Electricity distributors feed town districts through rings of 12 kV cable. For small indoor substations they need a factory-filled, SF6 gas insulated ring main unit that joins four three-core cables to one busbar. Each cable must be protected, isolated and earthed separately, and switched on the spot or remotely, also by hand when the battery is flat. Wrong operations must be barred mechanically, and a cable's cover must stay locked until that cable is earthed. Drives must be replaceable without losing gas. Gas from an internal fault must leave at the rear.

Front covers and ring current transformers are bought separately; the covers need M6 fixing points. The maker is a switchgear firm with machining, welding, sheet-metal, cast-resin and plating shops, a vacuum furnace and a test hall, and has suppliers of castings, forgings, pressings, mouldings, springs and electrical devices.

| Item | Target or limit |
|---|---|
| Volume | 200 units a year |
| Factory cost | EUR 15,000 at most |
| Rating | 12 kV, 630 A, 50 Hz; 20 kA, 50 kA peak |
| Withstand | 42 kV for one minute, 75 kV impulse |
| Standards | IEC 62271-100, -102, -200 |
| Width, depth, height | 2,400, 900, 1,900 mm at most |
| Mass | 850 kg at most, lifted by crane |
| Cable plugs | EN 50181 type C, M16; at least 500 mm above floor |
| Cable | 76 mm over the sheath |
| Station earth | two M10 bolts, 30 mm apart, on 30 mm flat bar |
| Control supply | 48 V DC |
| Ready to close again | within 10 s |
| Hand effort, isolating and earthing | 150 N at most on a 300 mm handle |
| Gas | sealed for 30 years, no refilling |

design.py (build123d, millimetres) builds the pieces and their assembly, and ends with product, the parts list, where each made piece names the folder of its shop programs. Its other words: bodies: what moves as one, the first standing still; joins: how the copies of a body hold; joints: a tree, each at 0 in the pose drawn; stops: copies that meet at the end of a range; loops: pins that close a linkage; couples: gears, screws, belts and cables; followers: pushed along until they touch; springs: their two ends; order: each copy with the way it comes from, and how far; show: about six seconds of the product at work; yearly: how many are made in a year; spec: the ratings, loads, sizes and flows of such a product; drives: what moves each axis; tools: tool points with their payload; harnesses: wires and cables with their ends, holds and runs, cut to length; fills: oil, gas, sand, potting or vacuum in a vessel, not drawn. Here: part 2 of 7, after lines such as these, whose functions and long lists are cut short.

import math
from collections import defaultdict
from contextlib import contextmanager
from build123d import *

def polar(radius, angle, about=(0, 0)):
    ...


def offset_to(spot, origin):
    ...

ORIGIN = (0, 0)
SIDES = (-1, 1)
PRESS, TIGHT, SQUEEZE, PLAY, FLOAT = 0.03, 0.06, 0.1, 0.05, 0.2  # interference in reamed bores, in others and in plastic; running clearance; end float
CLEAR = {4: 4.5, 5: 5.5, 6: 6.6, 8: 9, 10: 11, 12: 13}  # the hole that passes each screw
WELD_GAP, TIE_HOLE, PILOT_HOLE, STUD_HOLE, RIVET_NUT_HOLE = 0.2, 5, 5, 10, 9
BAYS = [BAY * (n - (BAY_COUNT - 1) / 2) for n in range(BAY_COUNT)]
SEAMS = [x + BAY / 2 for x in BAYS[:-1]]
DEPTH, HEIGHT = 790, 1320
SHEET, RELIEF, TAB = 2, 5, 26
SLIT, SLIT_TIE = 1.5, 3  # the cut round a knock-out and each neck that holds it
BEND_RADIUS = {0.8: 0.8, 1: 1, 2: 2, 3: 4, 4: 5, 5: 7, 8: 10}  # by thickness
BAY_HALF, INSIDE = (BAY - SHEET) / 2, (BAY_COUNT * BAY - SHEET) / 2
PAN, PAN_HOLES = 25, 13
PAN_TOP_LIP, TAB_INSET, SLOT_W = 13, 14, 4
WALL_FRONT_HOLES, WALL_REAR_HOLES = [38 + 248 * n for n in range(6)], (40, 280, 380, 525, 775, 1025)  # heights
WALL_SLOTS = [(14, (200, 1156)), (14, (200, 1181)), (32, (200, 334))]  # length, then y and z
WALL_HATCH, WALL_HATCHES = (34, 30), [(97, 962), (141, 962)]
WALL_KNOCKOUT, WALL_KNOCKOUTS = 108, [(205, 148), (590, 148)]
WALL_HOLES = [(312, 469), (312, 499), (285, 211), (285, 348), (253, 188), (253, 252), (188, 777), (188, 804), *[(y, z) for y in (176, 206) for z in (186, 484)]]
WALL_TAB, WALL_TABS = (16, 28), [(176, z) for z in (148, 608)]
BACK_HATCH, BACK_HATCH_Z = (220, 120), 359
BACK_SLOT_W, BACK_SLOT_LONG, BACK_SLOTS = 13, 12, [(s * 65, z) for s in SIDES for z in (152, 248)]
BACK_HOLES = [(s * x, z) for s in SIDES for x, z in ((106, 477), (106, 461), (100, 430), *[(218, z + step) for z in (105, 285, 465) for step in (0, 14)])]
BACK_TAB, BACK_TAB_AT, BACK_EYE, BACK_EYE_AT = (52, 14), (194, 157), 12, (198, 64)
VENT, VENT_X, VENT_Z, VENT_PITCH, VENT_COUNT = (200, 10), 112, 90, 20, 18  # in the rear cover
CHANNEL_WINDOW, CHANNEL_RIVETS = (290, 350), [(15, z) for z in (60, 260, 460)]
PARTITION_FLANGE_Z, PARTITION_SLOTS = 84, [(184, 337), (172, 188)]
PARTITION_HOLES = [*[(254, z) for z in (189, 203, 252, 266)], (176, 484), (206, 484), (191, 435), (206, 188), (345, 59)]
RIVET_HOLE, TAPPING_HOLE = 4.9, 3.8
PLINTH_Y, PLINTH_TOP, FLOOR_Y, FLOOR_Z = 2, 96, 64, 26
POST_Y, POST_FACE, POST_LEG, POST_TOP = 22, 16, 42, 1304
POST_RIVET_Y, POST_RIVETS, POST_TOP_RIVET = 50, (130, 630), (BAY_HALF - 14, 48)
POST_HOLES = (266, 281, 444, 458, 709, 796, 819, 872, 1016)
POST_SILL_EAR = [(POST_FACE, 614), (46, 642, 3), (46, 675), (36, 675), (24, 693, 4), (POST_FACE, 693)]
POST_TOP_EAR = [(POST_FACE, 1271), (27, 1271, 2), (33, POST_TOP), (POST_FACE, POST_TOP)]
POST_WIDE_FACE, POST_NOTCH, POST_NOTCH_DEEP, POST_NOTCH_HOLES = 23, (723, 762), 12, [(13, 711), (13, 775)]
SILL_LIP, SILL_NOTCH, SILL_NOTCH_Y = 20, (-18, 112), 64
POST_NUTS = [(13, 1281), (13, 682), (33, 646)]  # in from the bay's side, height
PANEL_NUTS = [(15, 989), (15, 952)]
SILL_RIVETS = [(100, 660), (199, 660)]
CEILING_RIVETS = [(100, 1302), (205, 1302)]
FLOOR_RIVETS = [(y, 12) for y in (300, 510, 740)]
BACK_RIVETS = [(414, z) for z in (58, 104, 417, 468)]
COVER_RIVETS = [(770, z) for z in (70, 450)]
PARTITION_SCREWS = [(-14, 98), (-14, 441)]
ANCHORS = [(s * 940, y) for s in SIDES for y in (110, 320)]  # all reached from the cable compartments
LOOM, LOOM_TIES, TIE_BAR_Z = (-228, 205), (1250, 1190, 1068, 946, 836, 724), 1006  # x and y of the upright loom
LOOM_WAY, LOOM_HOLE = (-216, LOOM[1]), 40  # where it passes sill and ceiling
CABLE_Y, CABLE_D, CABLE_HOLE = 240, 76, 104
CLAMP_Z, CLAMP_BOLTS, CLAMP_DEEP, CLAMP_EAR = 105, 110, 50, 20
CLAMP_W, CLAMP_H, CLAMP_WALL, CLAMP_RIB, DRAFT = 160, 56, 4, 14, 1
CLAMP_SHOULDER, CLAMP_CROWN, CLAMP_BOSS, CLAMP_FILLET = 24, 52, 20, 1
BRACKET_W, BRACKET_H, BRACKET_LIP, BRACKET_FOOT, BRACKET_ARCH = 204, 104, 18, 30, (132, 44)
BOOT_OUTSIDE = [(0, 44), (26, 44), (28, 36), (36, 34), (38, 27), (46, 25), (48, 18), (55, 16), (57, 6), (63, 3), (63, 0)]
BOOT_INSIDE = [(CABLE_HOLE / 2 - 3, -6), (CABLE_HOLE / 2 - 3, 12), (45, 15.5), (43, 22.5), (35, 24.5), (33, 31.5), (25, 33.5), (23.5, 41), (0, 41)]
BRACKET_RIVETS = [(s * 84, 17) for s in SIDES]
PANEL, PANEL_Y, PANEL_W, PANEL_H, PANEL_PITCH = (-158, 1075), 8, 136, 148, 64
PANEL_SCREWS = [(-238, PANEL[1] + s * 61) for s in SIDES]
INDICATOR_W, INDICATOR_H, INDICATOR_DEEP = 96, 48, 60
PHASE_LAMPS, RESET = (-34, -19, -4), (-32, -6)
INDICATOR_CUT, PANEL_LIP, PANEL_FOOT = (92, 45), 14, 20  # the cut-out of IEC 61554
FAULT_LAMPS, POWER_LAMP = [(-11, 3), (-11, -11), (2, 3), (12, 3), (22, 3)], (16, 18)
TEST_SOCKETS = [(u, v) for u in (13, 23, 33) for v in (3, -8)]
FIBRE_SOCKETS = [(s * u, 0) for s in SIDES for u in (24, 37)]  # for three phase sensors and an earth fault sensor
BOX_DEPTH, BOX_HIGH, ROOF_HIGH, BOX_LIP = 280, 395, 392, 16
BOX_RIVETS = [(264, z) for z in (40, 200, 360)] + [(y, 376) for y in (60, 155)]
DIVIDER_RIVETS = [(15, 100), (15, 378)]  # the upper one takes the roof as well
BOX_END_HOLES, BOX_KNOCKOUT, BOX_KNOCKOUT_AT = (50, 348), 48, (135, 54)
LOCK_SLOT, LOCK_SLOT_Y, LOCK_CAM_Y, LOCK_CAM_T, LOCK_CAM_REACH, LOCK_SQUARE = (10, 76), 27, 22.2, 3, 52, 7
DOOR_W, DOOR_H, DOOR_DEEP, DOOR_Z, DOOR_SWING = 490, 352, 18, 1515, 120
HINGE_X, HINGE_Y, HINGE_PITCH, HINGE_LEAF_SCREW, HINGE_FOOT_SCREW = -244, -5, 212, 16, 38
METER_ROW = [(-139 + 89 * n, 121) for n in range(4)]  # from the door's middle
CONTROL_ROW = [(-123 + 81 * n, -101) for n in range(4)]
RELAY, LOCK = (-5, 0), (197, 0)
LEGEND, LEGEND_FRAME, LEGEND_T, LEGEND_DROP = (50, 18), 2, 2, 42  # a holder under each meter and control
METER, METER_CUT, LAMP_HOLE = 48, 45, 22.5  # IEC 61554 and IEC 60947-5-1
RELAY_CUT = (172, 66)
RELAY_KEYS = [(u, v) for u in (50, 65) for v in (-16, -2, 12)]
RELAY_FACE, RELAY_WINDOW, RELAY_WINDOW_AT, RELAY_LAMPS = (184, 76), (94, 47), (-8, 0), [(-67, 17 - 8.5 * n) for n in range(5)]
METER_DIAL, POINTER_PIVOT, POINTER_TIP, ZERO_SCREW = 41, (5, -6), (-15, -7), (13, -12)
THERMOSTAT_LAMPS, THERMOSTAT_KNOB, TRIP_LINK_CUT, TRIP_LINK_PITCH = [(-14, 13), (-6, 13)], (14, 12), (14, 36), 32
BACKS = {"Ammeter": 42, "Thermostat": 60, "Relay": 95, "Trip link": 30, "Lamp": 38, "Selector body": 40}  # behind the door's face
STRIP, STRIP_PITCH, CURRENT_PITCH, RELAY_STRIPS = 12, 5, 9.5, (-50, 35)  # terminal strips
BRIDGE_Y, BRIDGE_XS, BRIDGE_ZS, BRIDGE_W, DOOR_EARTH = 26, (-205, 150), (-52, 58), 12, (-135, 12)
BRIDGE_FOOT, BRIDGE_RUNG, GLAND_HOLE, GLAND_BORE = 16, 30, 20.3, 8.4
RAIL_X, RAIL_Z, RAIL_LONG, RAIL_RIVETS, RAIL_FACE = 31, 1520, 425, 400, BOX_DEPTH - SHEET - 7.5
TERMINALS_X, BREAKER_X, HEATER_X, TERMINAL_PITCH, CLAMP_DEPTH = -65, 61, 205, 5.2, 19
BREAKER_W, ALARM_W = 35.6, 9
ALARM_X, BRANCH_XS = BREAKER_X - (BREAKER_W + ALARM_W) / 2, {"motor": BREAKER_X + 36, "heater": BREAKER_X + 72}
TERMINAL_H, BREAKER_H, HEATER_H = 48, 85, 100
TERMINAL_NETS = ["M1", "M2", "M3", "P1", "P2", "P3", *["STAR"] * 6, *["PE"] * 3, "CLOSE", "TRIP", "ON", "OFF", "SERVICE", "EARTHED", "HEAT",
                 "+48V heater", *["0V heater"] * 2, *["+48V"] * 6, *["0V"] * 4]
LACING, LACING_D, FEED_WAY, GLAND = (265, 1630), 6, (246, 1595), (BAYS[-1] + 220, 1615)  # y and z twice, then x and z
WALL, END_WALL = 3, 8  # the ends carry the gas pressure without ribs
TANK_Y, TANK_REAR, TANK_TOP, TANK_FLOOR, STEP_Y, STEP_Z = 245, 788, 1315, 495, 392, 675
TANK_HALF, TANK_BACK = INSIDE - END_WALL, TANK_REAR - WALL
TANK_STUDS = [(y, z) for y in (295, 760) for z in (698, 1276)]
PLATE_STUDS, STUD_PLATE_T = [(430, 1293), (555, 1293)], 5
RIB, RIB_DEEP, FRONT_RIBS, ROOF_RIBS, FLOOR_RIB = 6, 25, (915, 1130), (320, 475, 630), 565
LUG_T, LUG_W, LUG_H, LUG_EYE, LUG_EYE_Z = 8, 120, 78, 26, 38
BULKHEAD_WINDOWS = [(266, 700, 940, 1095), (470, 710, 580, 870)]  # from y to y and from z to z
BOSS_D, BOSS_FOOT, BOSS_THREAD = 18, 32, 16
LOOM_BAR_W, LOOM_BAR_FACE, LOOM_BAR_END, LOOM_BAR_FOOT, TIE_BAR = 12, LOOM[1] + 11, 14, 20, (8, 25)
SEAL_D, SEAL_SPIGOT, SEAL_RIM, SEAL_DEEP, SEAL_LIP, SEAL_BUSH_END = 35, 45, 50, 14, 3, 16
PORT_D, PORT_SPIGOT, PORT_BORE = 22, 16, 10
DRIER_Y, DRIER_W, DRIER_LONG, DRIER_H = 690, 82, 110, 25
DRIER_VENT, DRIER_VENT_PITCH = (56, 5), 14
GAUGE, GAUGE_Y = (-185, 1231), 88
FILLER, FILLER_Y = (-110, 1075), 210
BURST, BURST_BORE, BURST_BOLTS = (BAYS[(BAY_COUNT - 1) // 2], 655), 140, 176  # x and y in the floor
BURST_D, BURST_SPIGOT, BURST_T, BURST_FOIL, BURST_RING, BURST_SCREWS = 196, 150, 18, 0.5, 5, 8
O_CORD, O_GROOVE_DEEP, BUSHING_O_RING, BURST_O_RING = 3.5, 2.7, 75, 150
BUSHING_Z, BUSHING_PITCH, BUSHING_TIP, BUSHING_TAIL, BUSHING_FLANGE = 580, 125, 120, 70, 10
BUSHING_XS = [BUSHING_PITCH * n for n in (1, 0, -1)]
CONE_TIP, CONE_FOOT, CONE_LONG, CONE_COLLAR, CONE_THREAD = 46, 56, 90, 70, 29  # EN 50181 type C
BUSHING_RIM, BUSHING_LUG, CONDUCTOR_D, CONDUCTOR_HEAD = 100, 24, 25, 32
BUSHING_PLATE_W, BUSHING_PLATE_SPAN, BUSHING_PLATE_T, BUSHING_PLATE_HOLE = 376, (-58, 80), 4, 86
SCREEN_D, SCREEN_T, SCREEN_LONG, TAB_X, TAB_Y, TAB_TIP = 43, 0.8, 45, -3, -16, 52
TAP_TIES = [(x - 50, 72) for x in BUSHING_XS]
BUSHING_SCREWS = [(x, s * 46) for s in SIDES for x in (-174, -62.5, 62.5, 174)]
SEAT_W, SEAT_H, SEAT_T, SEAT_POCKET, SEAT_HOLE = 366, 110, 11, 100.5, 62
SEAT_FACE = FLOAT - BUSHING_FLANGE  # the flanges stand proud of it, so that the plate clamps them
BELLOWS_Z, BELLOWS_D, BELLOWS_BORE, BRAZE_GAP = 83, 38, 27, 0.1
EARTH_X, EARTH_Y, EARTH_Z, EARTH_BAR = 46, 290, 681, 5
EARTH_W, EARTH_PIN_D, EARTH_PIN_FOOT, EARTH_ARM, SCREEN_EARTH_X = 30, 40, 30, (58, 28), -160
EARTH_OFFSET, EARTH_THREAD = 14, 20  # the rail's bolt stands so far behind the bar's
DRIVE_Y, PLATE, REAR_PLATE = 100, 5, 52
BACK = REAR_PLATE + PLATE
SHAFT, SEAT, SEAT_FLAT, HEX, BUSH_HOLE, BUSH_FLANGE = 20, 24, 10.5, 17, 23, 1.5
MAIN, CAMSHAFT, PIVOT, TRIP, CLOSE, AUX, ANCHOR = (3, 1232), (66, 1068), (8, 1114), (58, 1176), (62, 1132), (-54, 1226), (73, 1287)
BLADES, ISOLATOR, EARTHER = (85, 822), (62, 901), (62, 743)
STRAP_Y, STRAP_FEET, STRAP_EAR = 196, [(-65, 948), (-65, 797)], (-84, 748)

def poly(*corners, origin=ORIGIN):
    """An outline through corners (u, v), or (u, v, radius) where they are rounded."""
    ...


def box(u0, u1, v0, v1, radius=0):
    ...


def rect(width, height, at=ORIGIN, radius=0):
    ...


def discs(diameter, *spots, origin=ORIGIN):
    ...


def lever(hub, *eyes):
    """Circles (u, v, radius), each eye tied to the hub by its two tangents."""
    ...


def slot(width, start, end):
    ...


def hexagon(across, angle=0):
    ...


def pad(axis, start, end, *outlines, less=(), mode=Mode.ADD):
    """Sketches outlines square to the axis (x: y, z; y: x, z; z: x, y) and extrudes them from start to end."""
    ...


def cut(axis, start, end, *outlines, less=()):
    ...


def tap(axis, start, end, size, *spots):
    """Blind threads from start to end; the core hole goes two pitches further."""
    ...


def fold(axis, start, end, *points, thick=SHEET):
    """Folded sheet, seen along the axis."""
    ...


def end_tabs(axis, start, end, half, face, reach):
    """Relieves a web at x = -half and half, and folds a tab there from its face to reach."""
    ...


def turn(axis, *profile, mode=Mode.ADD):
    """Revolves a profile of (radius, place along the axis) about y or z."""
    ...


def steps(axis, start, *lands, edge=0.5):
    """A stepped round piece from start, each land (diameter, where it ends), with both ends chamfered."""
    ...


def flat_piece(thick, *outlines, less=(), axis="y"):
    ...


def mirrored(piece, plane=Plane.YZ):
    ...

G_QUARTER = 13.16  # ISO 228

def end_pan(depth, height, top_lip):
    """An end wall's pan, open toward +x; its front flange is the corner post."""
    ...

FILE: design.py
def hatch(width, height, spot):
    """Four slits round a panel that is broken out at its corners."""
    return ([rect(width - 2 * SLIT_TIE, SLIT, (spot[0], spot[1] + s * height / 2)) for s in SIDES]
            + [rect(SLIT, height - 2 * SLIT_TIE, (spot[0] + s * width / 2, spot[1])) for s in SIDES])


def knockouts(diameter, *spots):
    """Discs that hang on two necks."""
    cut("x", 0, SHEET, discs(diameter, *spots), less=[discs(diameter - 2 * SLIT, *spots), *[rect(SLIT_TIE, 2 * diameter, spot) for spot in spots]])


def end_wall():
    rivets = SILL_RIVETS + CEILING_RIVETS + FLOOR_RIVETS + BACK_RIVETS + COVER_RIVETS + [(POST_RIVET_Y, z) for z in POST_RIVETS]
    with BuildPart() as wall:
        end_pan(DEPTH, HEIGHT, True)
        cut("y", 0, SHEET, discs(PILOT_HOLE, *[(PAN_HOLES, z) for z in WALL_FRONT_HOLES]))
        cut("y", DEPTH - SHEET, DEPTH, discs(PILOT_HOLE, *[(PAN_HOLES, z) for z in WALL_REAR_HOLES]))
        cut("x", 0, SHEET, discs(RIVET_HOLE, *rivets), discs(STUD_HOLE, *TANK_STUDS, *PLATE_STUDS), discs(PILOT_HOLE, *[(POST_RIVET_Y, z) for z in POST_HOLES]))
        cut("x", 0, SHEET, *[rect(length, SLOT_W, spot) for length, spot in WALL_SLOTS], *[slit for spot in WALL_HATCHES for slit in hatch(*WALL_HATCH, spot)])
        cut("x", 0, SHEET, discs(PILOT_HOLE, *WALL_HOLES), *[slit for spot in WALL_TABS for slit in hatch(*WALL_TAB, spot)])
        knockouts(WALL_KNOCKOUT, *WALL_KNOCKOUTS)
    return wall.part


def make_left_wall():
    return mirrored(end_wall())


def make_right_wall():
    with BuildPart() as wall:
        add(end_wall())
        cut("x", 0, SHEET, rect(EARTH_W + 2, EARTH_BAR + 2, (EARTH_Y, EARTH_Z - EARTH_PIN_FOOT - EARTH_BAR / 2)))  # for the earth bar
    return wall.part


def make_stud_plate():
    """Clamps the top of an end wall to the tank."""
    span = PLATE_STUDS[1][0] - PLATE_STUDS[0][0]
    return flat_piece(STUD_PLATE_T, box(-22, span + 16, -20, 12, 4), less=[discs(STUD_HOLE, ORIGIN, (span, 0))], axis="x")


def make_plinth():
    with BuildPart() as plinth:
        fold("x", -INSIDE, INSIDE, (POST_Y, PLINTH_TOP), (PLINTH_Y, PLINTH_TOP), (PLINTH_Y, 0), (FLOOR_Y, 0))
    return plinth.part


def make_floor():
    with BuildPart() as floor:
        fold("x", -INSIDE, INSIDE, (FLOOR_Y - TAB, SHEET), (FLOOR_Y, SHEET), (FLOOR_Y, FLOOR_Z - SHEET), (TANK_REAR - SHEET, FLOOR_Z - SHEET), (TANK_REAR - SHEET, 0))
        end_tabs("y", FLOOR_Y + 12, TANK_REAR - TAB_INSET, INSIDE, FLOOR_Z, 0)
        rivets = [(x + u, CABLE_Y + CLAMP_DEEP + v) for x in BAYS for u, v in BRACKET_RIVETS]
        cut("z", FLOOR_Z - SHEET, FLOOR_Z, discs(CABLE_HOLE, *[(x, CABLE_Y) for x in BAYS]), discs(RIVET_HOLE, *rivets), discs(14, *ANCHORS))
        cut("x", -INSIDE, INSIDE, discs(RIVET_HOLE, *FLOOR_RIVETS))
    return floor.part


def make_back_wall():
    """Closes the cable compartments behind and carries the tank's floor."""
    with BuildPart() as wall:
        fold("x", -INSIDE, INSIDE, (TAB, TANK_FLOOR), (0, TANK_FLOOR), (0, FLOOR_Z), (TAB, FLOOR_Z))
        end_tabs("z", FLOOR_Z + TAB_INSET, TANK_FLOOR - TAB_INSET, INSIDE, 0, 32)
        cut("x", -INSIDE, INSIDE, discs(RIVET_HOLE, *BACK_RIVETS, origin=(STEP_Y + SHEET, 0)))
        cut("y", 0, SHEET, discs(TAPPING_HOLE, *[(x + u, z) for x in SEAMS for u, z in PARTITION_SCREWS]))
        for x in BAYS:
            slots = [slot(BACK_SLOT_W, (x + u, z - BACK_SLOT_LONG / 2), (x + u, z + BACK_SLOT_LONG / 2)) for u, z in BACK_SLOTS]
            cut("y", 0, SHEET, *hatch(*BACK_HATCH, (x, BACK_HATCH_Z)), *slots, discs(PILOT_HOLE, *[(x + u, z) for u, z in BACK_HOLES]))
            cut("y", 0, SHEET, *hatch(*BACK_TAB, (x + BACK_TAB_AT[0], BACK_TAB_AT[1])), discs(BACK_EYE, (x + BACK_EYE_AT[0], BACK_EYE_AT[1])))
    return wall.part


def make_rear_cover():
    """Closes the pressure channel under the tank and vents it backward, through 19 times the rupture disc's opening"""
    with BuildPart() as cover:
        fold("x", -INSIDE, INSIDE, (-TAB, TANK_FLOOR), (0, TANK_FLOOR), (0, FLOOR_Z), (-TAB, FLOOR_Z))
        end_tabs("z", FLOOR_Z + TAB_INSET, TANK_FLOOR - TAB_INSET, INSIDE, 0, -30)
        cut("x", -INSIDE, INSIDE, discs(RIVET_HOLE, *COVER_RIVETS, origin=(TANK_REAR, 0)))
        cut("y", -SHEET, 0, *[rect(*VENT, (x + s * VENT_X, VENT_Z + VENT_PITCH * n)) for x in BAYS for s in SIDES for n in range(VENT_COUNT)],
            discs(RIVET_HOLE, *[(x + u, z) for x in SEAMS for u, z in CHANNEL_RIVETS]))
    return cover.part


def make_channel_rib():
    """Ties back wall, floor and rear cover together between two bays; the gas passes its window"""
    front, rear = STEP_Y + 2 * SHEET, TANK_REAR - SHEET
    with BuildPart() as rib:
        fold("z", FLOOR_Z + TAB_INSET, TANK_FLOOR - TAB_INSET, (TAB, front), (0, front), (0, rear), (TAB, rear))
        fold("y", front + TAB + RELIEF, rear - TAB - RELIEF, (0, FLOOR_Z + TAB), (0, FLOOR_Z), (TAB, FLOOR_Z))
        cut("x", 0, SHEET, rect(*CHANNEL_WINDOW, ((front + rear) / 2, (FLOOR_Z + TANK_FLOOR) / 2), 30))
        cut("y", rear - SHEET, rear, discs(RIVET_HOLE, *CHANNEL_RIVETS))
    return rib.part


def make_partition():
    face, rear = SHEET / 2, STEP_Y + SHEET
    with BuildPart() as wall:
        pad("x", -face, face, box(POST_Y + SHEET, rear - RELIEF - 1, FLOOR_Z + RELIEF, STEP_Z - SHEET), less=[rect(EARTH_W + 6, 2 * (EARTH_PIN_FOOT + EARTH_BAR + 2), (EARTH_Y, EARTH_Z))])
        fold("z", PARTITION_FLANGE_Z, TANK_FLOOR - 3, (face, rear - 40), (face, rear), (-TAB, rear))
        fold("y", FLOOR_Y + 10, rear - 12, (-face, FLOOR_Z + 40), (-face, FLOOR_Z), (TAB, FLOOR_Z))
        cut("x", -face, face, discs(RIVET_HOLE, *SILL_RIVETS, *[(POST_RIVET_Y, z) for z in POST_RIVETS]), *[rect(32, SLOT_W, spot) for spot in PARTITION_SLOTS], discs(6, *PARTITION_HOLES))
        cut("y", STEP_Y, rear, discs(CLEAR[5], *PARTITION_SCREWS))
    return wall.part


def post(upper_face):
    """The left post of a bay, from its outer front corner; the ears take the covers' screws."""
    low, high = POST_SILL_EAR[-1][1], POST_TOP_EAR[0][1]
    with BuildPart() as piece:
        fold("z", FLOOR_Z, POST_TOP, (POST_FACE, 0), ORIGIN, (0, POST_LEG))
        fold("y", 2 * RELIEF, POST_LEG, (0, POST_TOP - 2 * RELIEF), (0, HEIGHT - SHEET), (TAB, HEIGHT - SHEET))
        pad("y", 0, SHEET, poly(*POST_SILL_EAR), poly(*POST_TOP_EAR))
        if upper_face:
            pad("y", 0, SHEET, box(POST_FACE, POST_WIDE_FACE, low - 8, high + 4))
            cut("y", 0, SHEET, discs(RIVET_NUT_HOLE, *PANEL_NUTS), discs(TAPPING_HOLE, *PANEL_SCREWS, origin=(-BAY_HALF, 0)))
            cut("y", 0, SHEET, box(POST_WIDE_FACE - POST_NOTCH_DEEP, POST_WIDE_FACE + SHEET, *POST_NOTCH), discs(4, *POST_NOTCH_HOLES))
        else:
            cut("y", 0, RELIEF, box(0, POST_FACE, low, high))
        cut("y", 0, SHEET, discs(RIVET_NUT_HOLE, *POST_NUTS))
        cut("x", 0, SHEET, discs(RIVET_HOLE, *[(POST_RIVET_Y - POST_Y, z) for z in POST_RIVETS + POST_HOLES]))
        cut("z", HEIGHT - 2 * SHEET, HEIGHT, discs(RIVET_HOLE, (BAY_HALF - POST_TOP_RIVET[0], POST_TOP_RIVET[1] - POST_Y)))
    return piece.part


def make_left_post():
    return post(True)


def make_right_post():
    return mirrored(post(False))


def make_sill():
    half, front = BAY_HALF - RELIEF, POST_Y + SHEET
    with BuildPart() as sill:
        fold("x", -half, half, (front, -SILL_LIP), (front, 0), (TANK_Y - 1, 0))
        fold("y", POST_Y + POST_LEG + 2, TANK_Y - 1, (-BAY_HALF, -TAB), (-BAY_HALF, 0), (BAY_HALF, 0), (BAY_HALF, -TAB))
        cut("z", -SILL_LIP, 0, box(*SILL_NOTCH, 0, SILL_NOTCH_Y, 3), discs(LOOM_HOLE, LOOM_WAY))
        cut("x", -BAY_HALF, BAY_HALF, discs(RIVET_HOLE, *SILL_RIVETS, origin=(0, STEP_Z)))
    return sill.part


def ceiling_holes():
    return [discs(RIVET_HOLE, *[(x + s * POST_TOP_RIVET[0], POST_TOP_RIVET[1]) for x in BAYS for s in SIDES]),
            discs(LOOM_HOLE, *[(x + LOOM_WAY[0], LOOM_WAY[1]) for x in BAYS])]


def make_ceiling():
    with BuildPart() as ceiling:
        fold("x", -INSIDE, INSIDE, (POST_Y, POST_TOP - HEIGHT), (POST_Y, 0), (BOX_DEPTH, 0))
        end_tabs("y", POST_Y + POST_LEG + 4, TANK_Y - 4, INSIDE, 0, -30)
        cut("z", -SHEET, 0, *ceiling_holes())
        cut("x", -INSIDE, INSIDE, discs(RIVET_HOLE, *CEILING_RIVETS, origin=(0, HEIGHT)))
    return ceiling.part


def make_clamp_bracket():
    wide, high = BRACKET_ARCH
    with BuildPart() as bracket:
        fold("x", -BRACKET_W / 2, BRACKET_W / 2, (BRACKET_LIP, BRACKET_H), (0, BRACKET_H), ORIGIN, (BRACKET_FOOT, 0))
        cut("y", 0, BRACKET_FOOT, rect(wide, 2 * high, radius=4), discs(CLEAR[10], *[(s * CLAMP_BOLTS / 2, CLAMP_Z - FLOOR_Z) for s in SIDES]))
        cut("z", 0, SHEET, discs(RIVET_HOLE, *BRACKET_RIVETS))
    return bracket.part


def make_clamp_half():
    """Ribbed saddle about the cable's axis; its crown, and the draft of its walls, run toward +y."""
    wide, high, inner = CLAMP_W / 2, CLAMP_H / 2 - CLAMP_WALL, CLAMP_W / 2 - CLAMP_WALL
    bolts = [(s * CLAMP_BOLTS / 2, 0) for s in SIDES]
    with BuildPart() as pockets:
        with BuildSketch(Plane.XZ.offset(-CLAMP_WALL)):
            add(rect(2 * inner, 2 * high, radius=6))
            add([rect(CLAMP_W, CLAMP_WALL - 0.6, (0, s * CLAMP_RIB)) for s in SIDES], mode=Mode.SUBTRACT)
        extrude(amount=-CLAMP_DEEP, taper=-DRAFT)
        cut("z", -CLAMP_H, CLAMP_H, discs(CABLE_D + 2 * CLAMP_WALL))
        with Locations(*[facing((x, 0, 0), REAR) for x, _ in bolts]):
            Cone(CLAMP_BOSS / 2, CLAMP_BOSS / 2 - 0.5, CLAMP_EAR, align=None, mode=Mode.SUBTRACT)
        fillet([edge for edge in pockets.edges() if edge.center().Y < CLAMP_DEEP and abs(edge.center().Y - CLAMP_EAR) > 0.01], CLAMP_FILLET)
    with BuildPart() as half:
        pad("y", 0, CLAMP_DEEP, rect(CLAMP_W, CLAMP_H, radius=10))
        draft(half.faces().filter_by(Plane.XZ, reverse=True), Plane.XZ, -DRAFT)
        saddle = poly((-wide, 0), (wide, 0), (wide, CLAMP_SHOULDER), (CLAMP_CROWN / 2, CLAMP_DEEP, 20), (-CLAMP_CROWN / 2, CLAMP_DEEP, 20), (-wide, CLAMP_SHOULDER))
        pad("z", -CLAMP_H, CLAMP_H, saddle, less=[discs(CABLE_D)], mode=Mode.INTERSECT)
        add(pockets.part, mode=Mode.SUBTRACT)
        with Locations(*[facing((x, 0, 0), REAR) for x, _ in bolts]):
            Cone(CLEAR[10] / 2 + 0.2, CLEAR[10] / 2, CLAMP_EAR, align=None, mode=Mode.SUBTRACT)
    return half.part


def make_cable_boot():
    """Stepped cone, which the jointer cuts to the cable's size."""
    hole = CABLE_HOLE / 2
    with BuildPart() as boot:
        turn("z", *BOOT_OUTSIDE, (hole, 0), (hole, -SHEET), (hole + 3, -SHEET), (hole, BOOT_INSIDE[0][1]), *BOOT_INSIDE)
    return boot.part


def make_indicator_bracket():
    half, foot = PANEL_W / 2, POST_Y - PANEL_Y - SHEET
    with BuildPart() as bracket:
        fold("z", -PANEL_H / 2, PANEL_H / 2, (half, PANEL_LIP), (half, 0), (-half, 0), (-half, foot), (-half - PANEL_FOOT, foot))
        cut("y", 0, SHEET, *[rect(*INDICATOR_CUT, (0, s * PANEL_PITCH / 2)) for s in SIDES])
        cut("y", foot, foot + SHEET, discs(CLEAR[5], *PANEL_SCREWS, origin=PANEL))
    return bracket.part


def panel_case(bezel, hole, proud, deep):
    """A bezel in front of y = 0 and a case behind it, with two barbs that catch behind the sheet."""
    pad("y", -proud, 0, rect(*bezel, radius=1.5))
    pad("y", 0, deep, rect(hole[0] - 0.4, hole[1] - 0.4))
    corner, edge = hole[0] / 2 - 1, hole[1] / 2
    for s in SIDES:
        pad("x", s * (corner - 8), s * corner, poly((SHEET, s * (edge - 1)), (SHEET, s * (edge + 0.6)), (SHEET + 4, s * (edge - 1))))


def terminal_strip(back, count, pitch=STRIP_PITCH, x=0):
    """Screw clamps on a case's back, open backward"""
    pad("y", back, back + STRIP, rect(count * pitch, STRIP, (x, 0)))
    cut("y", back + STRIP - 3, back + STRIP, *[rect(pitch - 1.5, 4, (x + pitch * (n - (count - 1) / 2), 0)) for n in range(count)])


def make_fault_indicator():
    with BuildPart() as case:
        panel_case((INDICATOR_W, INDICATOR_H), INDICATOR_CUT, 5, INDICATOR_DEEP)
        pad("y", -6.5, -5, discs(7, *FAULT_LAMPS))
        pad("y", -8, -5, discs(23, RESET))
        pad("y", -11, -8, discs(16, RESET))
        pad("y", INDICATOR_DEEP, INDICATOR_DEEP + 8, discs(8, *FIBRE_SOCKETS), less=[discs(2.3, *FIBRE_SOCKETS)])
        terminal_strip(INDICATOR_DEEP, 2)
    return case.part


def make_voltage_indicator():
    with BuildPart() as case:
        panel_case((INDICATOR_W, INDICATOR_H), INDICATOR_CUT, 5, INDICATOR_DEEP)
        pad("y", -7, -5, discs(5, POWER_LAMP))
        cut("y", -5, -3, discs(5, *TEST_SOCKETS))
        pad("y", -6, -5, *[rect(13, 17, (u, 3.5), 1.5) for u in PHASE_LAMPS], less=[discs(7, *[(u, 6.5) for u in PHASE_LAMPS])])
        terminal_strip(INDICATOR_DEEP, 4)
        pad("y", -6, -5, *[rect(13, 9, (u, -10.5), 1.5) for u in PHASE_LAMPS], less=[discs(4, *[(u, -10.5) for u in PHASE_LAMPS])])
    return case.part


# ---------------------------------------------------------------- relay box
def lock_slot():
    return rect(*LOCK_SLOT, (LOCK_SLOT_Y, DOOR_Z - HEIGHT))


def make_right_box_end():
    with BuildPart() as wall:
        end_pan(BOX_DEPTH + SHEET, BOX_HIGH, False)
        cut("y", 0, SHEET, discs(PILOT_HOLE, *[(PAN_HOLES, z) for z in BOX_END_HOLES]))
        cut("x", 0, SHEET, discs(RIVET_HOLE, *BOX_RIVETS), lock_slot(), hinge_holes())
        knockouts(BOX_KNOCKOUT, BOX_KNOCKOUT_AT)
    return wall.part


def make_left_box_end():
    return mirrored(make_right_box_end())


def hinge_holes():
    return discs(TAPPING_HOLE, *[(HINGE_Y + HINGE_FOOT_SCREW, DOOR_Z - HEIGHT + s * HINGE_PITCH / 2) for s in SIDES])


def make_box_tray():
    with BuildPart() as tray:
        fold("x", -INSIDE, INSIDE, (0, BOX_LIP), ORIGIN, (BOX_DEPTH, 0), (BOX_DEPTH, ROOF_HIGH - RELIEF))
        end_tabs("z", BOX_LIP + RELIEF, ROOF_HIGH - RELIEF, INSIDE, BOX_DEPTH, BOX_DEPTH - 28)
        cut("z", 0, SHEET, *ceiling_holes())
        cut("x", -INSIDE, INSIDE, discs(RIVET_HOLE, *BOX_RIVETS[:3]), lacing_hole())
        cut("y", BOX_DEPTH - SHEET, BOX_DEPTH, discs(GLAND_HOLE, GLAND, origin=(0, HEIGHT)))  # gland M20
        rivets = [(x + u, z) for x in SEAMS for u, z in DIVIDER_RIVETS]
        cut("y", BOX_DEPTH - SHEET, BOX_DEPTH, discs(RIVET_HOLE, *rivets, *[(x + RAIL_X + s * RAIL_RIVETS / 2, RAIL_Z - HEIGHT) for x in BAYS for s in SIDES]))
    return tray.part


def make_box_roof():
    rear = BOX_DEPTH + SHEET
    with BuildPart() as roof:
        fold("x", -INSIDE, INSIDE, (0, -BOX_LIP), ORIGIN, (rear, 0), (rear, -TAB))
        end_tabs("y", 30, BOX_DEPTH - 34, INSIDE, 0, -TAB)
        cut("x", -INSIDE, INSIDE, discs(RIVET_HOLE, *BOX_RIVETS[3:], origin=(0, ROOF_HIGH)))
        cut("y", BOX_DEPTH, rear, discs(RIVET_HOLE, *[offset_to(DIVIDER_RIVETS[1], (-x, ROOF_HIGH)) for x in SEAMS]))
    return roof.part


def make_box_divider():
    face, rear = SHEET / 2, BOX_DEPTH - SHEET
    with BuildPart() as divider:
        fold("z", RELIEF, ROOF_HIGH - RELIEF, (-face, RELIEF), (-face, rear), (TAB, rear))
        pad("x", -face, face, box(RELIEF, rear - 8, SHEET, ROOF_HIGH - SHEET))
        cut("x", -face, face, lock_slot(), hinge_holes(), lacing_hole(), discs(LOOM_HOLE, FEED_WAY, origin=(0, HEIGHT)))
        cut("y", rear - SHEET, rear, discs(RIVET_HOLE, *DIVIDER_RIVETS))
    return divider.part


def make_door():
    wide, high = DOOR_W / 2, DOOR_H / 2
    with BuildPart() as door:
        fold("z", RELIEF - high, high - RELIEF, (-wide, DOOR_DEEP), (-wide, 0), (wide, 0), (wide, DOOR_DEEP))
        fold("x", RELIEF - wide, wide - RELIEF, (DOOR_DEEP, -high), (0, -high), (0, high), (DOOR_DEEP, high))
        cut("y", 0, SHEET, *[rect(METER_CUT, METER_CUT, spot) for spot in METER_ROW], rect(*RELAY_CUT, RELAY), rect(*TRIP_LINK_CUT, CONTROL_ROW[0]),
            discs(LAMP_HOLE, *CONTROL_ROW[1:], LOCK), discs(CLEAR[4], *[(HINGE_X + HINGE_LEAF_SCREW, s * HINGE_PITCH / 2) for s in SIDES]))
    return door.part


def make_hinge_foot():
    """The heels of its knuckles stop the open door."""
    wall, heel = -BAY_HALF - HINGE_X, math.degrees(math.asin(-HINGE_Y / 9)) - DOOR_SWING
    with BuildPart() as foot:
        pad("x", wall, wall + SHEET, box(0, HINGE_FOOT_SCREW + 9, -15, 15), less=[box(0, 6, -7.2, 7.2), discs(5.5, (HINGE_FOOT_SCREW, 0))])
        for side in SIDES:
            pad("z", 7.2 * side, 15 * side, discs(9.4), poly(polar(4.6, heel + 55), polar(4.6, heel - 80), polar(9, heel - 22), polar(9, heel)))
        pad("z", -8, 8, discs(4))
    return foot.part


def make_hinge_leaf():
    with BuildPart() as leaf:
        pad("y", 0, -HINGE_Y, box(9.5, 23, -15, 15, 1.5), box(0, 10, -7, 7))
        pad("z", -7, 7, discs(9.4))
        cut("z", -7, 7, discs(4.1))
        cut("y", 0, -HINGE_Y, discs(4, (HINGE_LEAF_SCREW, 0)))
    return leaf.part


def make_lock_body():
    with BuildPart() as body:
        turn("y", (5.05, -4), (14, -4), (15, 0), (11, 0), (11, 22), (5.05, 22))
    return body.part


def make_lock_knob():
    with BuildPart() as knob:
        for y, wide, high in ((-4.2, 15, 25), (-12, 12.5, 24), (-22, 6, 21)):
            with BuildSketch(Plane.XZ.offset(-y)):
                Ellipse(wide, high)
        loft()
        pad("y", -4.2, LOCK_CAM_Y, discs(10))
        pad("y", LOCK_CAM_Y, LOCK_CAM_Y + LOCK_CAM_T, rect(LOCK_SQUARE, LOCK_SQUARE))
    return knob.part


def make_lock_cam():
    return flat_piece(LOCK_CAM_T, lever((0, 0, 10), (LOCK_CAM_REACH, 0, 8)), less=[rect(LOCK_SQUARE, LOCK_SQUARE)])


def make_panel_nut():
    return flat_piece(6, hexagon(27), less=[discs(22)])


def make_ammeter():
    with BuildPart() as meter:
        panel_case((METER, METER), (METER_CUT, METER_CUT), 6, BACKS["Ammeter"])
        terminal_strip(BACKS["Ammeter"], 2, CURRENT_PITCH)
        cut("y", -6, -3, rect(METER_DIAL, METER_DIAL))
        pad("y", -5.5, -3, ammeter_marks())
    return meter.part


def ammeter_marks():
    """Pointer, zero screw and the scale's ticks."""
    with BuildSketch() as marks:
        add([lever((*POINTER_PIVOT, 3.5), (*POINTER_TIP, 0.5)), discs(8, ZERO_SCREW)])
        with Locations(POINTER_PIVOT), PolarLocations(20, 6, 80, 100):
            Rectangle(4, 0.6)
    return marks.sketch


def make_ammeter_dial():
    with BuildPart() as dial:
        pad("y", -4, -3, rect(METER_DIAL, METER_DIAL), less=[ammeter_marks()])
    return dial.part


def make_thermostat():
    with BuildPart() as case:
        panel_case((METER, METER), (METER_CUT, METER_CUT), 8, BACKS["Thermostat"])
        pad("y", -9, -8, rect(42, 42), less=[discs(3, *THERMOSTAT_LAMPS)])
        pad("y", -14, -9, discs(9, THERMOSTAT_KNOB))
        terminal_strip(BACKS["Thermostat"], 3)
    return case.part


def make_relay():
    with BuildPart() as case:
        panel_case(RELAY_FACE, RELAY_CUT, 8, BACKS["Relay"])
        cut("y", -8, -6, discs(3.5, *RELAY_LAMPS))
        cut("y", -8, -5, rect(*RELAY_WINDOW, RELAY_WINDOW_AT, 2))
        pad("y", -10, -8, discs(10, *RELAY_KEYS))
        terminal_strip(BACKS["Relay"], 4, CURRENT_PITCH, RELAY_STRIPS[0])
        terminal_strip(BACKS["Relay"], 8, x=RELAY_STRIPS[1])
    return case.part


def make_relay_display():
    with BuildPart() as display:
        pad("y", -9, -5, rect(*RELAY_WINDOW, RELAY_WINDOW_AT, 2))
        cut("y", -9, -7.5, rect(80, 36, RELAY_WINDOW_AT))
    return display.part


def make_legend_holder():
    with BuildPart() as holder:
        pad("y", -LEGEND_T, 0, rect(*LEGEND, radius=1))
        cut("y", -LEGEND_T, -LEGEND_T / 2, rect(*[side - 2 * LEGEND_FRAME for side in LEGEND]))
    return holder.part


def make_lamp():
    with BuildPart() as lamp:
        turn("y", (0, -15), (13.5, -14, 3), (14, -6), (15, -6), (15, 0), (11, 0), (11, 22), (10, 22), (10, BACKS["Lamp"]), (0, BACKS["Lamp"]))
        terminal_strip(BACKS["Lamp"], 2)
    return lamp.part


def make_trip_link():
    with BuildPart() as link:
        panel_case((18, 44), TRIP_LINK_CUT, 5, BACKS["Trip link"])
        terminal_strip(BACKS["Trip link"], 2)
        pad("y", -20, -5, discs(11, *[(0, s * TRIP_LINK_PITCH / 2) for s in SIDES]))
        pad("y", -13, -10, rect(12, TRIP_LINK_PITCH))
        pad("y", -19, -13, rect(12, 9))
    return link.part

def make_selector_plate():
    with BuildPart() as plate:
        pad("y", -6, 0, rect(50, 48, radius=3))
        cut("y", -6, -5, rect(45, 43, radius=2))
        pad("y", 0, 12, discs(22))
        cut("y", -6, 12, discs(6.1))
    return plate.part


def make_selector_body():
    with BuildPart() as body:
        pad("y", 0, BACKS["Selector body"] - SHEET, rect(43, 43, radius=5))
        terminal_strip(BACKS["Selector body"] - SHEET, 3)
        cut("y", 0, 11, discs(22))
    return body.part


def make_selector_knob():
    with BuildPart() as knob:
        steps("y", -11, (24, -5.2), (6, 12.2), (9, 12.9), edge=0.3)
        pad("y", -26, -11, lever((0, -14, 5), (0, 16, 3.5)))
    return knob.part


def make_rail():
    """IEC 60715 top hat 35 x 7.5, its back at y = 0"""
    with BuildPart() as rail:
        pad("x", -RAIL_LONG / 2, RAIL_LONG / 2, box(-7.5, 0, -13.5, 13.5), box(-7.5, -6.5, -17.5, 17.5), less=[box(-8, -1, -12.5, 12.5)])
        cut("y", -1, 0, discs(RIVET_HOLE, *[(s * RAIL_RIVETS / 2, 0) for s in SIDES]))
    return rail.part


def rail_device(width, height, shoulder, nose, depth):
    """A modular device, the floor of its IEC 60715 foot at y = 0."""
    pad("x", -width / 2, width / 2, box(-shoulder, 5.5, -height / 2, height / 2), box(-depth, 0, -nose / 2, nose / 2),
        less=[box(0, 1.2, -17.6, 17.6), box(0, 6, -16, 16)])


def terminal_x(n):
    return TERMINAL_PITCH * (n - (len(TERMINAL_NETS) - 1) / 2)


def make_terminal_row():
    """Neighbours of one net are bridged along the middle of the front; the PE terminals clamp the rail"""
    with BuildPart() as row:
        rail_device(TERMINAL_PITCH * len(TERMINAL_NETS) + 12, TERMINAL_H, 31.5, 33, 42)
        cut("y", -42, -36, *[rect(3.6, 4, (terminal_x(n), s * 11)) for n in range(len(TERMINAL_NETS)) for s in SIDES])
        bridges = [(TERMINAL_NETS.index(net), TERMINAL_NETS.count(net) - 1) for net in ("STAR", "0V heater", "+48V", "0V")]
        pad("y", -44, -42, *[box(terminal_x(first) - 2, terminal_x(first + more) + 2, -2, 2) for first, more in bridges])
    return row.part


def make_branch_breaker():
    with BuildPart() as breaker:
        rail_device(BREAKER_W, BREAKER_H, 44, 45, 68)
        pad("x", -15, 15, poly((-68, -4), (-76, 6), (-74, 10), (-68, 6)))
        cut("y", -44, -38, discs(7, *[(u * BREAKER_W / 4, v * 32) for u in SIDES for v in SIDES]))
    return breaker.part


def make_control_breaker():
    """Its alarm contact stands on its left"""
    switch = make_branch_breaker()
    with BuildPart() as contact:
        rail_device(ALARM_W, BREAKER_H, 44, 45, 66)
    with BuildPart() as breaker:
        add([switch, Pos(ALARM_X - BREAKER_X, 0, 0) * contact.part])
    return breaker.part


def make_heater():
    """Finned profile over its terminal box"""
    with BuildPart() as heater:
        rail_device(38, HEATER_H, 50, HEATER_H, 50)
        cut("z", 25 - HEATER_H / 2, HEATER_H / 2, *[box(s * 5, s * 19, -46 + 10 * n, -39 + 10 * n) for s in SIDES for n in range(4)])
    return heater.part


def make_lacing_rod():
    """Runs through all bays behind the looms, which are tied to it; the box's ends shut it in"""
    return flat_piece(2 * INSIDE - 1, discs(LACING_D), axis="x")


def lacing_hole():
    return discs(LACING_D + 0.2, (LACING[0], LACING[1] - HEIGHT))


def make_gland():
    with BuildPart() as gland:
        turn("z", (GLAND_BORE / 2, -9), (9.5, -9), (10.8, -SHEET), (10, -SHEET), (10, 0), (11, 0), (11, 19), (8, 23), (GLAND_BORE / 2, 23))
        for low, high in ((0, 4), (8, 18)):
            pad("z", low, high, hexagon(24), less=[discs(GLAND_BORE)])
    return gland.part


def make_door_bridge():
    """Two bars across the door's back, to which its loom is tied, and the door's earth point"""
    (left, right), (low, high), half = BRIDGE_XS, BRIDGE_ZS, BRIDGE_W / 2
    rung, top, window = left + BRIDGE_RUNG, BRIDGE_Y - SHEET, (low + half, high - half, 4)
    with BuildPart() as bridge:
        fold("z", low - half, high + half, (left - BRIDGE_FOOT, SHEET), (left, SHEET), (left, top), (right, top), (right, SHEET), (right + BRIDGE_FOOT, SHEET))
        cut("y", 0, BRIDGE_Y, box(rung, right + BRIDGE_RUNG, *window), box(left - BRIDGE_RUNG, rung - BRIDGE_W, *window), less=[slot(16, (rung, DOOR_EARTH[1]), DOOR_EARTH)])
        cut("y", 0, BRIDGE_Y, discs(5, DOOR_EARTH))
    return bridge.part


# ---------------------------------------------------------------- tank
def in_bays(*spots):
    return [(x + u, v) for x in BAYS for u, v in spots]


def make_tank_front():
    """Front, step, bushing wall and floor in one sheet."""
    with BuildPart() as sheet:
        fold("x", -TANK_HALF, TANK_HALF, (TANK_Y, TANK_TOP - WALL), (TANK_Y, STEP_Z), (STEP_Y, STEP_Z), (STEP_Y, TANK_FLOOR), (TANK_BACK, TANK_FLOOR), thick=WALL)
        cut("y", TANK_Y, TANK_Y + WALL, discs(SEAL_SPIGOT + WELD_GAP, *in_bays(MAIN, BLADES)), discs(PORT_SPIGOT + WELD_GAP, *in_bays(GAUGE, FILLER)[:2]))
        cut("y", STEP_Y, STEP_Y + WALL, *[rect(SEAT_W + 2 * WELD_GAP, SEAT_H + 2 * WELD_GAP, (x, BUSHING_Z), 8) for x in BAYS])
        cut("z", STEP_Z, STEP_Z + WALL, discs(EARTH_PIN_D + BRAZE_GAP, *in_bays((EARTH_X, EARTH_Y + EARTH_OFFSET / 2))))
        cut("z", TANK_FLOOR, TANK_FLOOR + WALL, discs(BURST_SPIGOT + WELD_GAP, BURST))
    return sheet.part


def make_tank_roof():
    return flat_piece(WALL, box(-TANK_HALF, TANK_HALF, 0, TANK_BACK - TANK_Y), axis="z")


def make_lifting_lug():
    """Takes a 1 t shackle"""
    return flat_piece(LUG_T, poly((-LUG_W / 2, 0), (LUG_W / 2, 0), (LUG_W / 2, LUG_T), (0, LUG_H, 26), (-LUG_W / 2, LUG_T)), less=[discs(LUG_EYE, (0, LUG_EYE_Z))])


def make_tank_back():
    return flat_piece(WALL, box(-TANK_HALF, TANK_HALF, 0, TANK_TOP - TANK_FLOOR))


def make_tank_end():
    bend = BEND_RADIUS[WALL]
    return flat_piece(END_WALL, poly((TANK_Y, TANK_TOP), (TANK_Y, STEP_Z, bend + WALL), (STEP_Y, STEP_Z, bend), (STEP_Y, TANK_FLOOR, bend + WALL),
                                     (TANK_REAR, TANK_FLOOR), (TANK_REAR, TANK_TOP)), axis="x")


def make_bulkhead():
    """Ties the walls together between two bays; busbars and gas pass its windows"""
    front, step_y, step_z, floor, roof = TANK_Y + WALL, STEP_Y + WALL, STEP_Z + WALL, TANK_FLOOR + WALL, TANK_TOP - WALL
    notches = ([rect(2 * RIB_DEEP + 2, RIB + 1, (front, z)) for z in FRONT_RIBS]
               + [rect(RIB + 1, 2 * RIB_DEEP + 2, spot) for spot in [(FLOOR_RIB, floor)] + [(y, roof) for y in ROOF_RIBS]])
    return flat_piece(WALL, poly((front, roof), (front, step_z, 10), (step_y, step_z, 7), (step_y, floor, 10), (TANK_BACK, floor), (TANK_BACK, roof)),
                      less=[*notches, *[box(*window, 40) for window in BULKHEAD_WINDOWS]], axis="x")


def make_tank_rib():
    with BuildPart() as rib:
        pad("x", 5 - TANK_HALF, TANK_HALF - 5, box(0, RIB_DEEP, -RIB / 2, RIB / 2))
    return rib.part


def make_bushing_seat():
    """Machined plate, welded into the wall, so that no tapped hole reaches the gas"""
    with BuildPart() as seat:
        pad("y", SEAT_FACE, 0, rect(SEAT_W + 6, SEAT_H + 6, radius=8))
        pad("y", 0, SEAT_T, rect(SEAT_W, SEAT_H, radius=8))
        cut("y", SEAT_FACE, 0, discs(SEAT_POCKET, *[(x, 0) for x in BUSHING_XS]))
        cut("y", 0, SEAT_T, discs(SEAT_HOLE, *[(x, 0) for x in BUSHING_XS]))
        tap("y", SEAT_FACE, SEAT_FACE + 14, 8, *BUSHING_SCREWS)
    return seat.part


def boss(length):
    """Stand-off with an M8 thread in its front end and a foot that spreads its load on the sheet."""
    with BuildPart() as piece:
        steps("y", 0, (BOSS_D, length - 4), (BOSS_FOOT, length))
        tap("y", 0, BOSS_THREAD, 8)
    return piece.part


def make_long_boss():
    return boss(TANK_Y - DRIVE_Y - BACK)


def make_short_boss():
    return boss(TANK_Y - STRAP_Y - PLATE)


def make_loom_bar():
    """Bridge on the tank's face, to which the upright loom is tied."""
    back, low, high = LOOM_BAR_FACE + SHEET, LOOM_TIES[-1] - LOOM_BAR_END, LOOM_TIES[0] + LOOM_BAR_END
    with BuildPart() as bar:
        fold("x", -LOOM_BAR_W / 2, LOOM_BAR_W / 2, (TANK_Y, low - LOOM_BAR_FOOT), (TANK_Y, low), (back, low), (back, high), (TANK_Y, high), (TANK_Y, high + LOOM_BAR_FOOT))
    return bar.part


def make_tie_bar():
    """Stiffens the tank's face between the two rows of mechanisms."""
    with BuildPart() as bar:
        pad("x", -TANK_HALF, TANK_HALF, rect(*TIE_BAR, (-TIE_BAR[0] / 2, 0)))
    return bar.part


def make_seal_housing():
    hole, seat, spigot, rim, face = (SHAFT + 1) / 2, SEAL_D / 2, SEAL_SPIGOT / 2, SEAL_RIM / 2, -SEAL_DEEP - SEAL_LIP
    with BuildPart() as housing:
        turn("y", (hole, face), (rim - 1, face), (rim, face + 1), (rim, 0), (spigot, 0), (spigot, SEAL_DEEP),
             (seat + 0.5, SEAL_DEEP), (seat, SEAL_DEEP - 1.5), (seat, -SEAL_DEEP), (hole, -SEAL_DEEP))
    return housing.part


def make_shaft_seal():
    with BuildPart() as seal:
        turn("y", (17.5, 0), (17.5, 10), (15.5, 10), (15.5, 4), (13, 4), (12.5, 9), (11, 9), (9.9, 7.5), (11.5, 5), (9.9, 2.5), (11.5, 0))
    return seal.part


def make_seal_bush():
    with BuildPart() as bush:
        steps("y", -4, (SEAL_D + TIGHT, SEAL_DEEP), (SEAL_D + 7, SEAL_BUSH_END))
        cut("y", -4, 16, discs(SHAFT))
    return bush.part


def gas_port(length):
    """Stub with a G1/4 thread in its mouth, from the tank's face forward."""
    with BuildPart() as port:
        steps("y", -length, (PORT_D, 0), (PORT_SPIGOT, 2 * WALL))
        tap("y", -length, 14 - length, G_QUARTER)
        cut("y", -length, 2 * WALL, discs(PORT_BORE))
    return port.part


def make_gauge_port():
    return gas_port(TANK_Y - GAUGE_Y)


def make_filling_port():
    return gas_port(TANK_Y - FILLER_Y)


def make_gauge():
    with BuildPart() as gauge:
        turn("y", (0, -30), (30, -30), (30, -36), (34, -36, 2), (34, -8, 3), (6.58, -8), (6.58, 11), (0, 11))
        pad("y", -8, 0, hexagon(22))
        pad("y", -32, -30, gauge_marks())
    return gauge.part


def make_gauge_dial():
    return flat_piece(1, discs(60), less=[gauge_marks()])


def gauge_marks():
    """Pointer and the scale's ticks."""
    with BuildSketch() as marks:
        add(lever((0, 0, 3), (*polar(21, 20), 0.6)))
        with PolarLocations(25, 11, -45, 297):
            Rectangle(5, 0.8)
    return marks.sketch


def make_filling_valve():
    with BuildPart() as valve:
        steps("y", -34, (26, -10), (G_QUARTER, 11))
        pad("y", -10, 0, hexagon(27))
    return valve.part


def o_groove(bore):
    """Inside and outside of the face groove for an O-ring of that bore."""
    return bore - 2.4, bore + 2 * O_CORD


def burst_bolts(about=ORIGIN):
    return [polar(BURST_BOLTS / 2, 360 * n / BURST_SCREWS, about) for n in range(BURST_SCREWS)]


def burst_flange_blank():
    with BuildPart() as flange:
        steps("z", -BURST_T, (BURST_D, 0), (BURST_SPIGOT, WALL + 2))
        cut("z", -BURST_T, WALL + 2, discs(BURST_BORE))
    return flange.part


def make_burst_flange():
    blank, (inner, outer) = burst_flange_blank(), o_groove(BURST_O_RING)
    with BuildPart() as flange:
        add(blank)
        cut("z", -BURST_T, O_GROOVE_DEEP - BURST_T, discs(outer), less=[discs(inner)])
        tap("z", -BURST_T, 12.5 - BURST_T, 8, *burst_bolts())
    return flange.part


def make_burst_disc():
    dome = [(0, -12), (BURST_BORE / 4, -9), (BURST_BORE / 2 - 1, 0), (BURST_D / 2, 0)]
    with BuildPart() as disc:
        turn("z", *dome, *[(r, z - BURST_FOIL) for r, z in dome[::-1]])
        cut("z", -BURST_FOIL, 0, discs(8.4, *burst_bolts()))
    return disc.part


def make_burst_ring():
    return flat_piece(BURST_RING, discs(BURST_D), less=[discs(BURST_BORE), discs(CLEAR[8], *burst_bolts())], axis="z")


def make_o_ring(bore):
    with BuildPart() as seal:
        Torus((bore + O_CORD) / 2, O_CORD / 2)
    return seal.part


def make_desiccant_basket():
    """Open toward the tank's last wall, which shuts the cartridge in"""
    thick, side, foot, end = 1, DRIER_W / 2, DRIER_W / 2 + 21, DRIER_LONG / 2
    with BuildPart() as basket:
        fold("y", RELIEF - end, end - RELIEF, (-foot, 0), (-side, 0), (-side, DRIER_H), (side, DRIER_H), (side, 0), (foot, 0), thick=thick)
        fold("x", RELIEF - side, side - RELIEF, (-end - thick, 2), (-end - thick, DRIER_H + thick), (0, DRIER_H + thick), thick=thick)
        cut("z", DRIER_H, DRIER_H + thick, *[rect(*DRIER_VENT, (0, DRIER_VENT_PITCH * n)) for n in range(-3, 4)])
    return basket.part


def make_desiccant():
    with BuildPart() as cartridge:
        pad("z", 0, DRIER_H, rect(DRIER_W - FLOAT, DRIER_LONG - FLOAT, radius=8))
        chamfer(cartridge.faces().sort_by(Axis.Z)[-1].edges(), 1.5)
    return cartridge.part


# ---------------------------------------------------------------- cable bushings, from the wall's face
def conductor(mode=Mode.ADD):
    head, rod, neck = CONDUCTOR_HEAD / 2, CONDUCTOR_D / 2, CONE_THREAD + 9 - BUSHING_TIP
    turn("y", (0, -BUSHING_TIP), (head, -BUSHING_TIP), (head, neck, 4), (rod, neck + 8, 4), (rod, BUSHING_TAIL), (0, BUSHING_TAIL), mode=mode)


def make_bushing_screen():
    """Rolled ring round the conductor, 18 pF; its end stands up as a 6.3 x 0.8 tab to IEC 61210"""
    front, face = TAB_Y - 6.3 / 2, TAB_X - SCREEN_T / 2
    with BuildPart() as screen:
        pad("y", front, front + SCREEN_LONG, discs(SCREEN_D + 2 * SCREEN_T), less=[discs(SCREEN_D), poly(ORIGIN, (0, SCREEN_D), polar(SCREEN_D, 105))])
        fold("y", front, front + 6.3, (0, SCREEN_D / 2), (face, SCREEN_D / 2), (face, TAB_TIP), thick=SCREEN_T)
    return screen.part


def make_bushing():
    """EN 50181 outer cone, type C; the lug under its collar keys it in the clamping plate."""
    foot, collar, hub, neck = CONE_LONG - BUSHING_TIP, -2 * BUSHING_FLANGE, BUSHING_PLATE_HOLE / 2, SEAT_HOLE / 2
    screen, (inner, outer) = make_bushing_screen(), o_groove(BUSHING_O_RING)
    with BuildPart() as body:
        turn("y", (0, -BUSHING_TIP), (CONE_TIP / 2, -BUSHING_TIP, 1.5), (CONE_FOOT / 2, foot), (CONE_COLLAR / 2, foot, 1), (CONE_COLLAR / 2, collar),
             (hub - 1, collar, 1), (hub - 0.5, -BUSHING_FLANGE), (BUSHING_RIM / 2, -BUSHING_FLANGE), (BUSHING_RIM / 2, 0),
             (neck - 0.5, 0), (neck - 1, 34, 10), (20, BUSHING_TAIL - 10, 4), (0, BUSHING_TAIL - 10))
        pad("y", collar, -BUSHING_FLANGE, box(-BUSHING_LUG / 2, BUSHING_LUG / 2, -hub - 13, 5 - hub, 2))
        cut("y", -O_GROOVE_DEEP, 0, discs(outer), less=[discs(inner)])
        conductor(Mode.SUBTRACT)
        add(screen, mode=Mode.SUBTRACT)
    return body.part


def make_bushing_conductor():
    with BuildPart() as rod:
        conductor()
        tap("y", -BUSHING_TIP, CONE_THREAD - BUSHING_TIP, 16)
        tap("y", BUSHING_TAIL, BUSHING_TAIL - 25, 12)
    return rod.part


def make_bushing_plate():
    notches = [notch for x in BUSHING_XS for notch in (rect(BUSHING_LUG + 4, 40, (x, -BUSHING_RIM / 2)), rect(10, 40, (x + TAB_X, TAB_TIP - 4), 3))]
    with BuildPart() as plate:
        pad("y", 0, BUSHING_PLATE_T, box(-BUSHING_PLATE_W / 2, BUSHING_PLATE_W / 2, *BUSHING_PLATE_SPAN, 3))
        cut("y", 0, BUSHING_PLATE_T, discs(BUSHING_PLATE_HOLE, *[(x, 0) for x in BUSHING_XS]), *notches)
        cut("y", 0, BUSHING_PLATE_T, discs(CLEAR[8], *BUSHING_SCREWS), discs(TIE_HOLE, *TAP_TIES))
    return plate.part
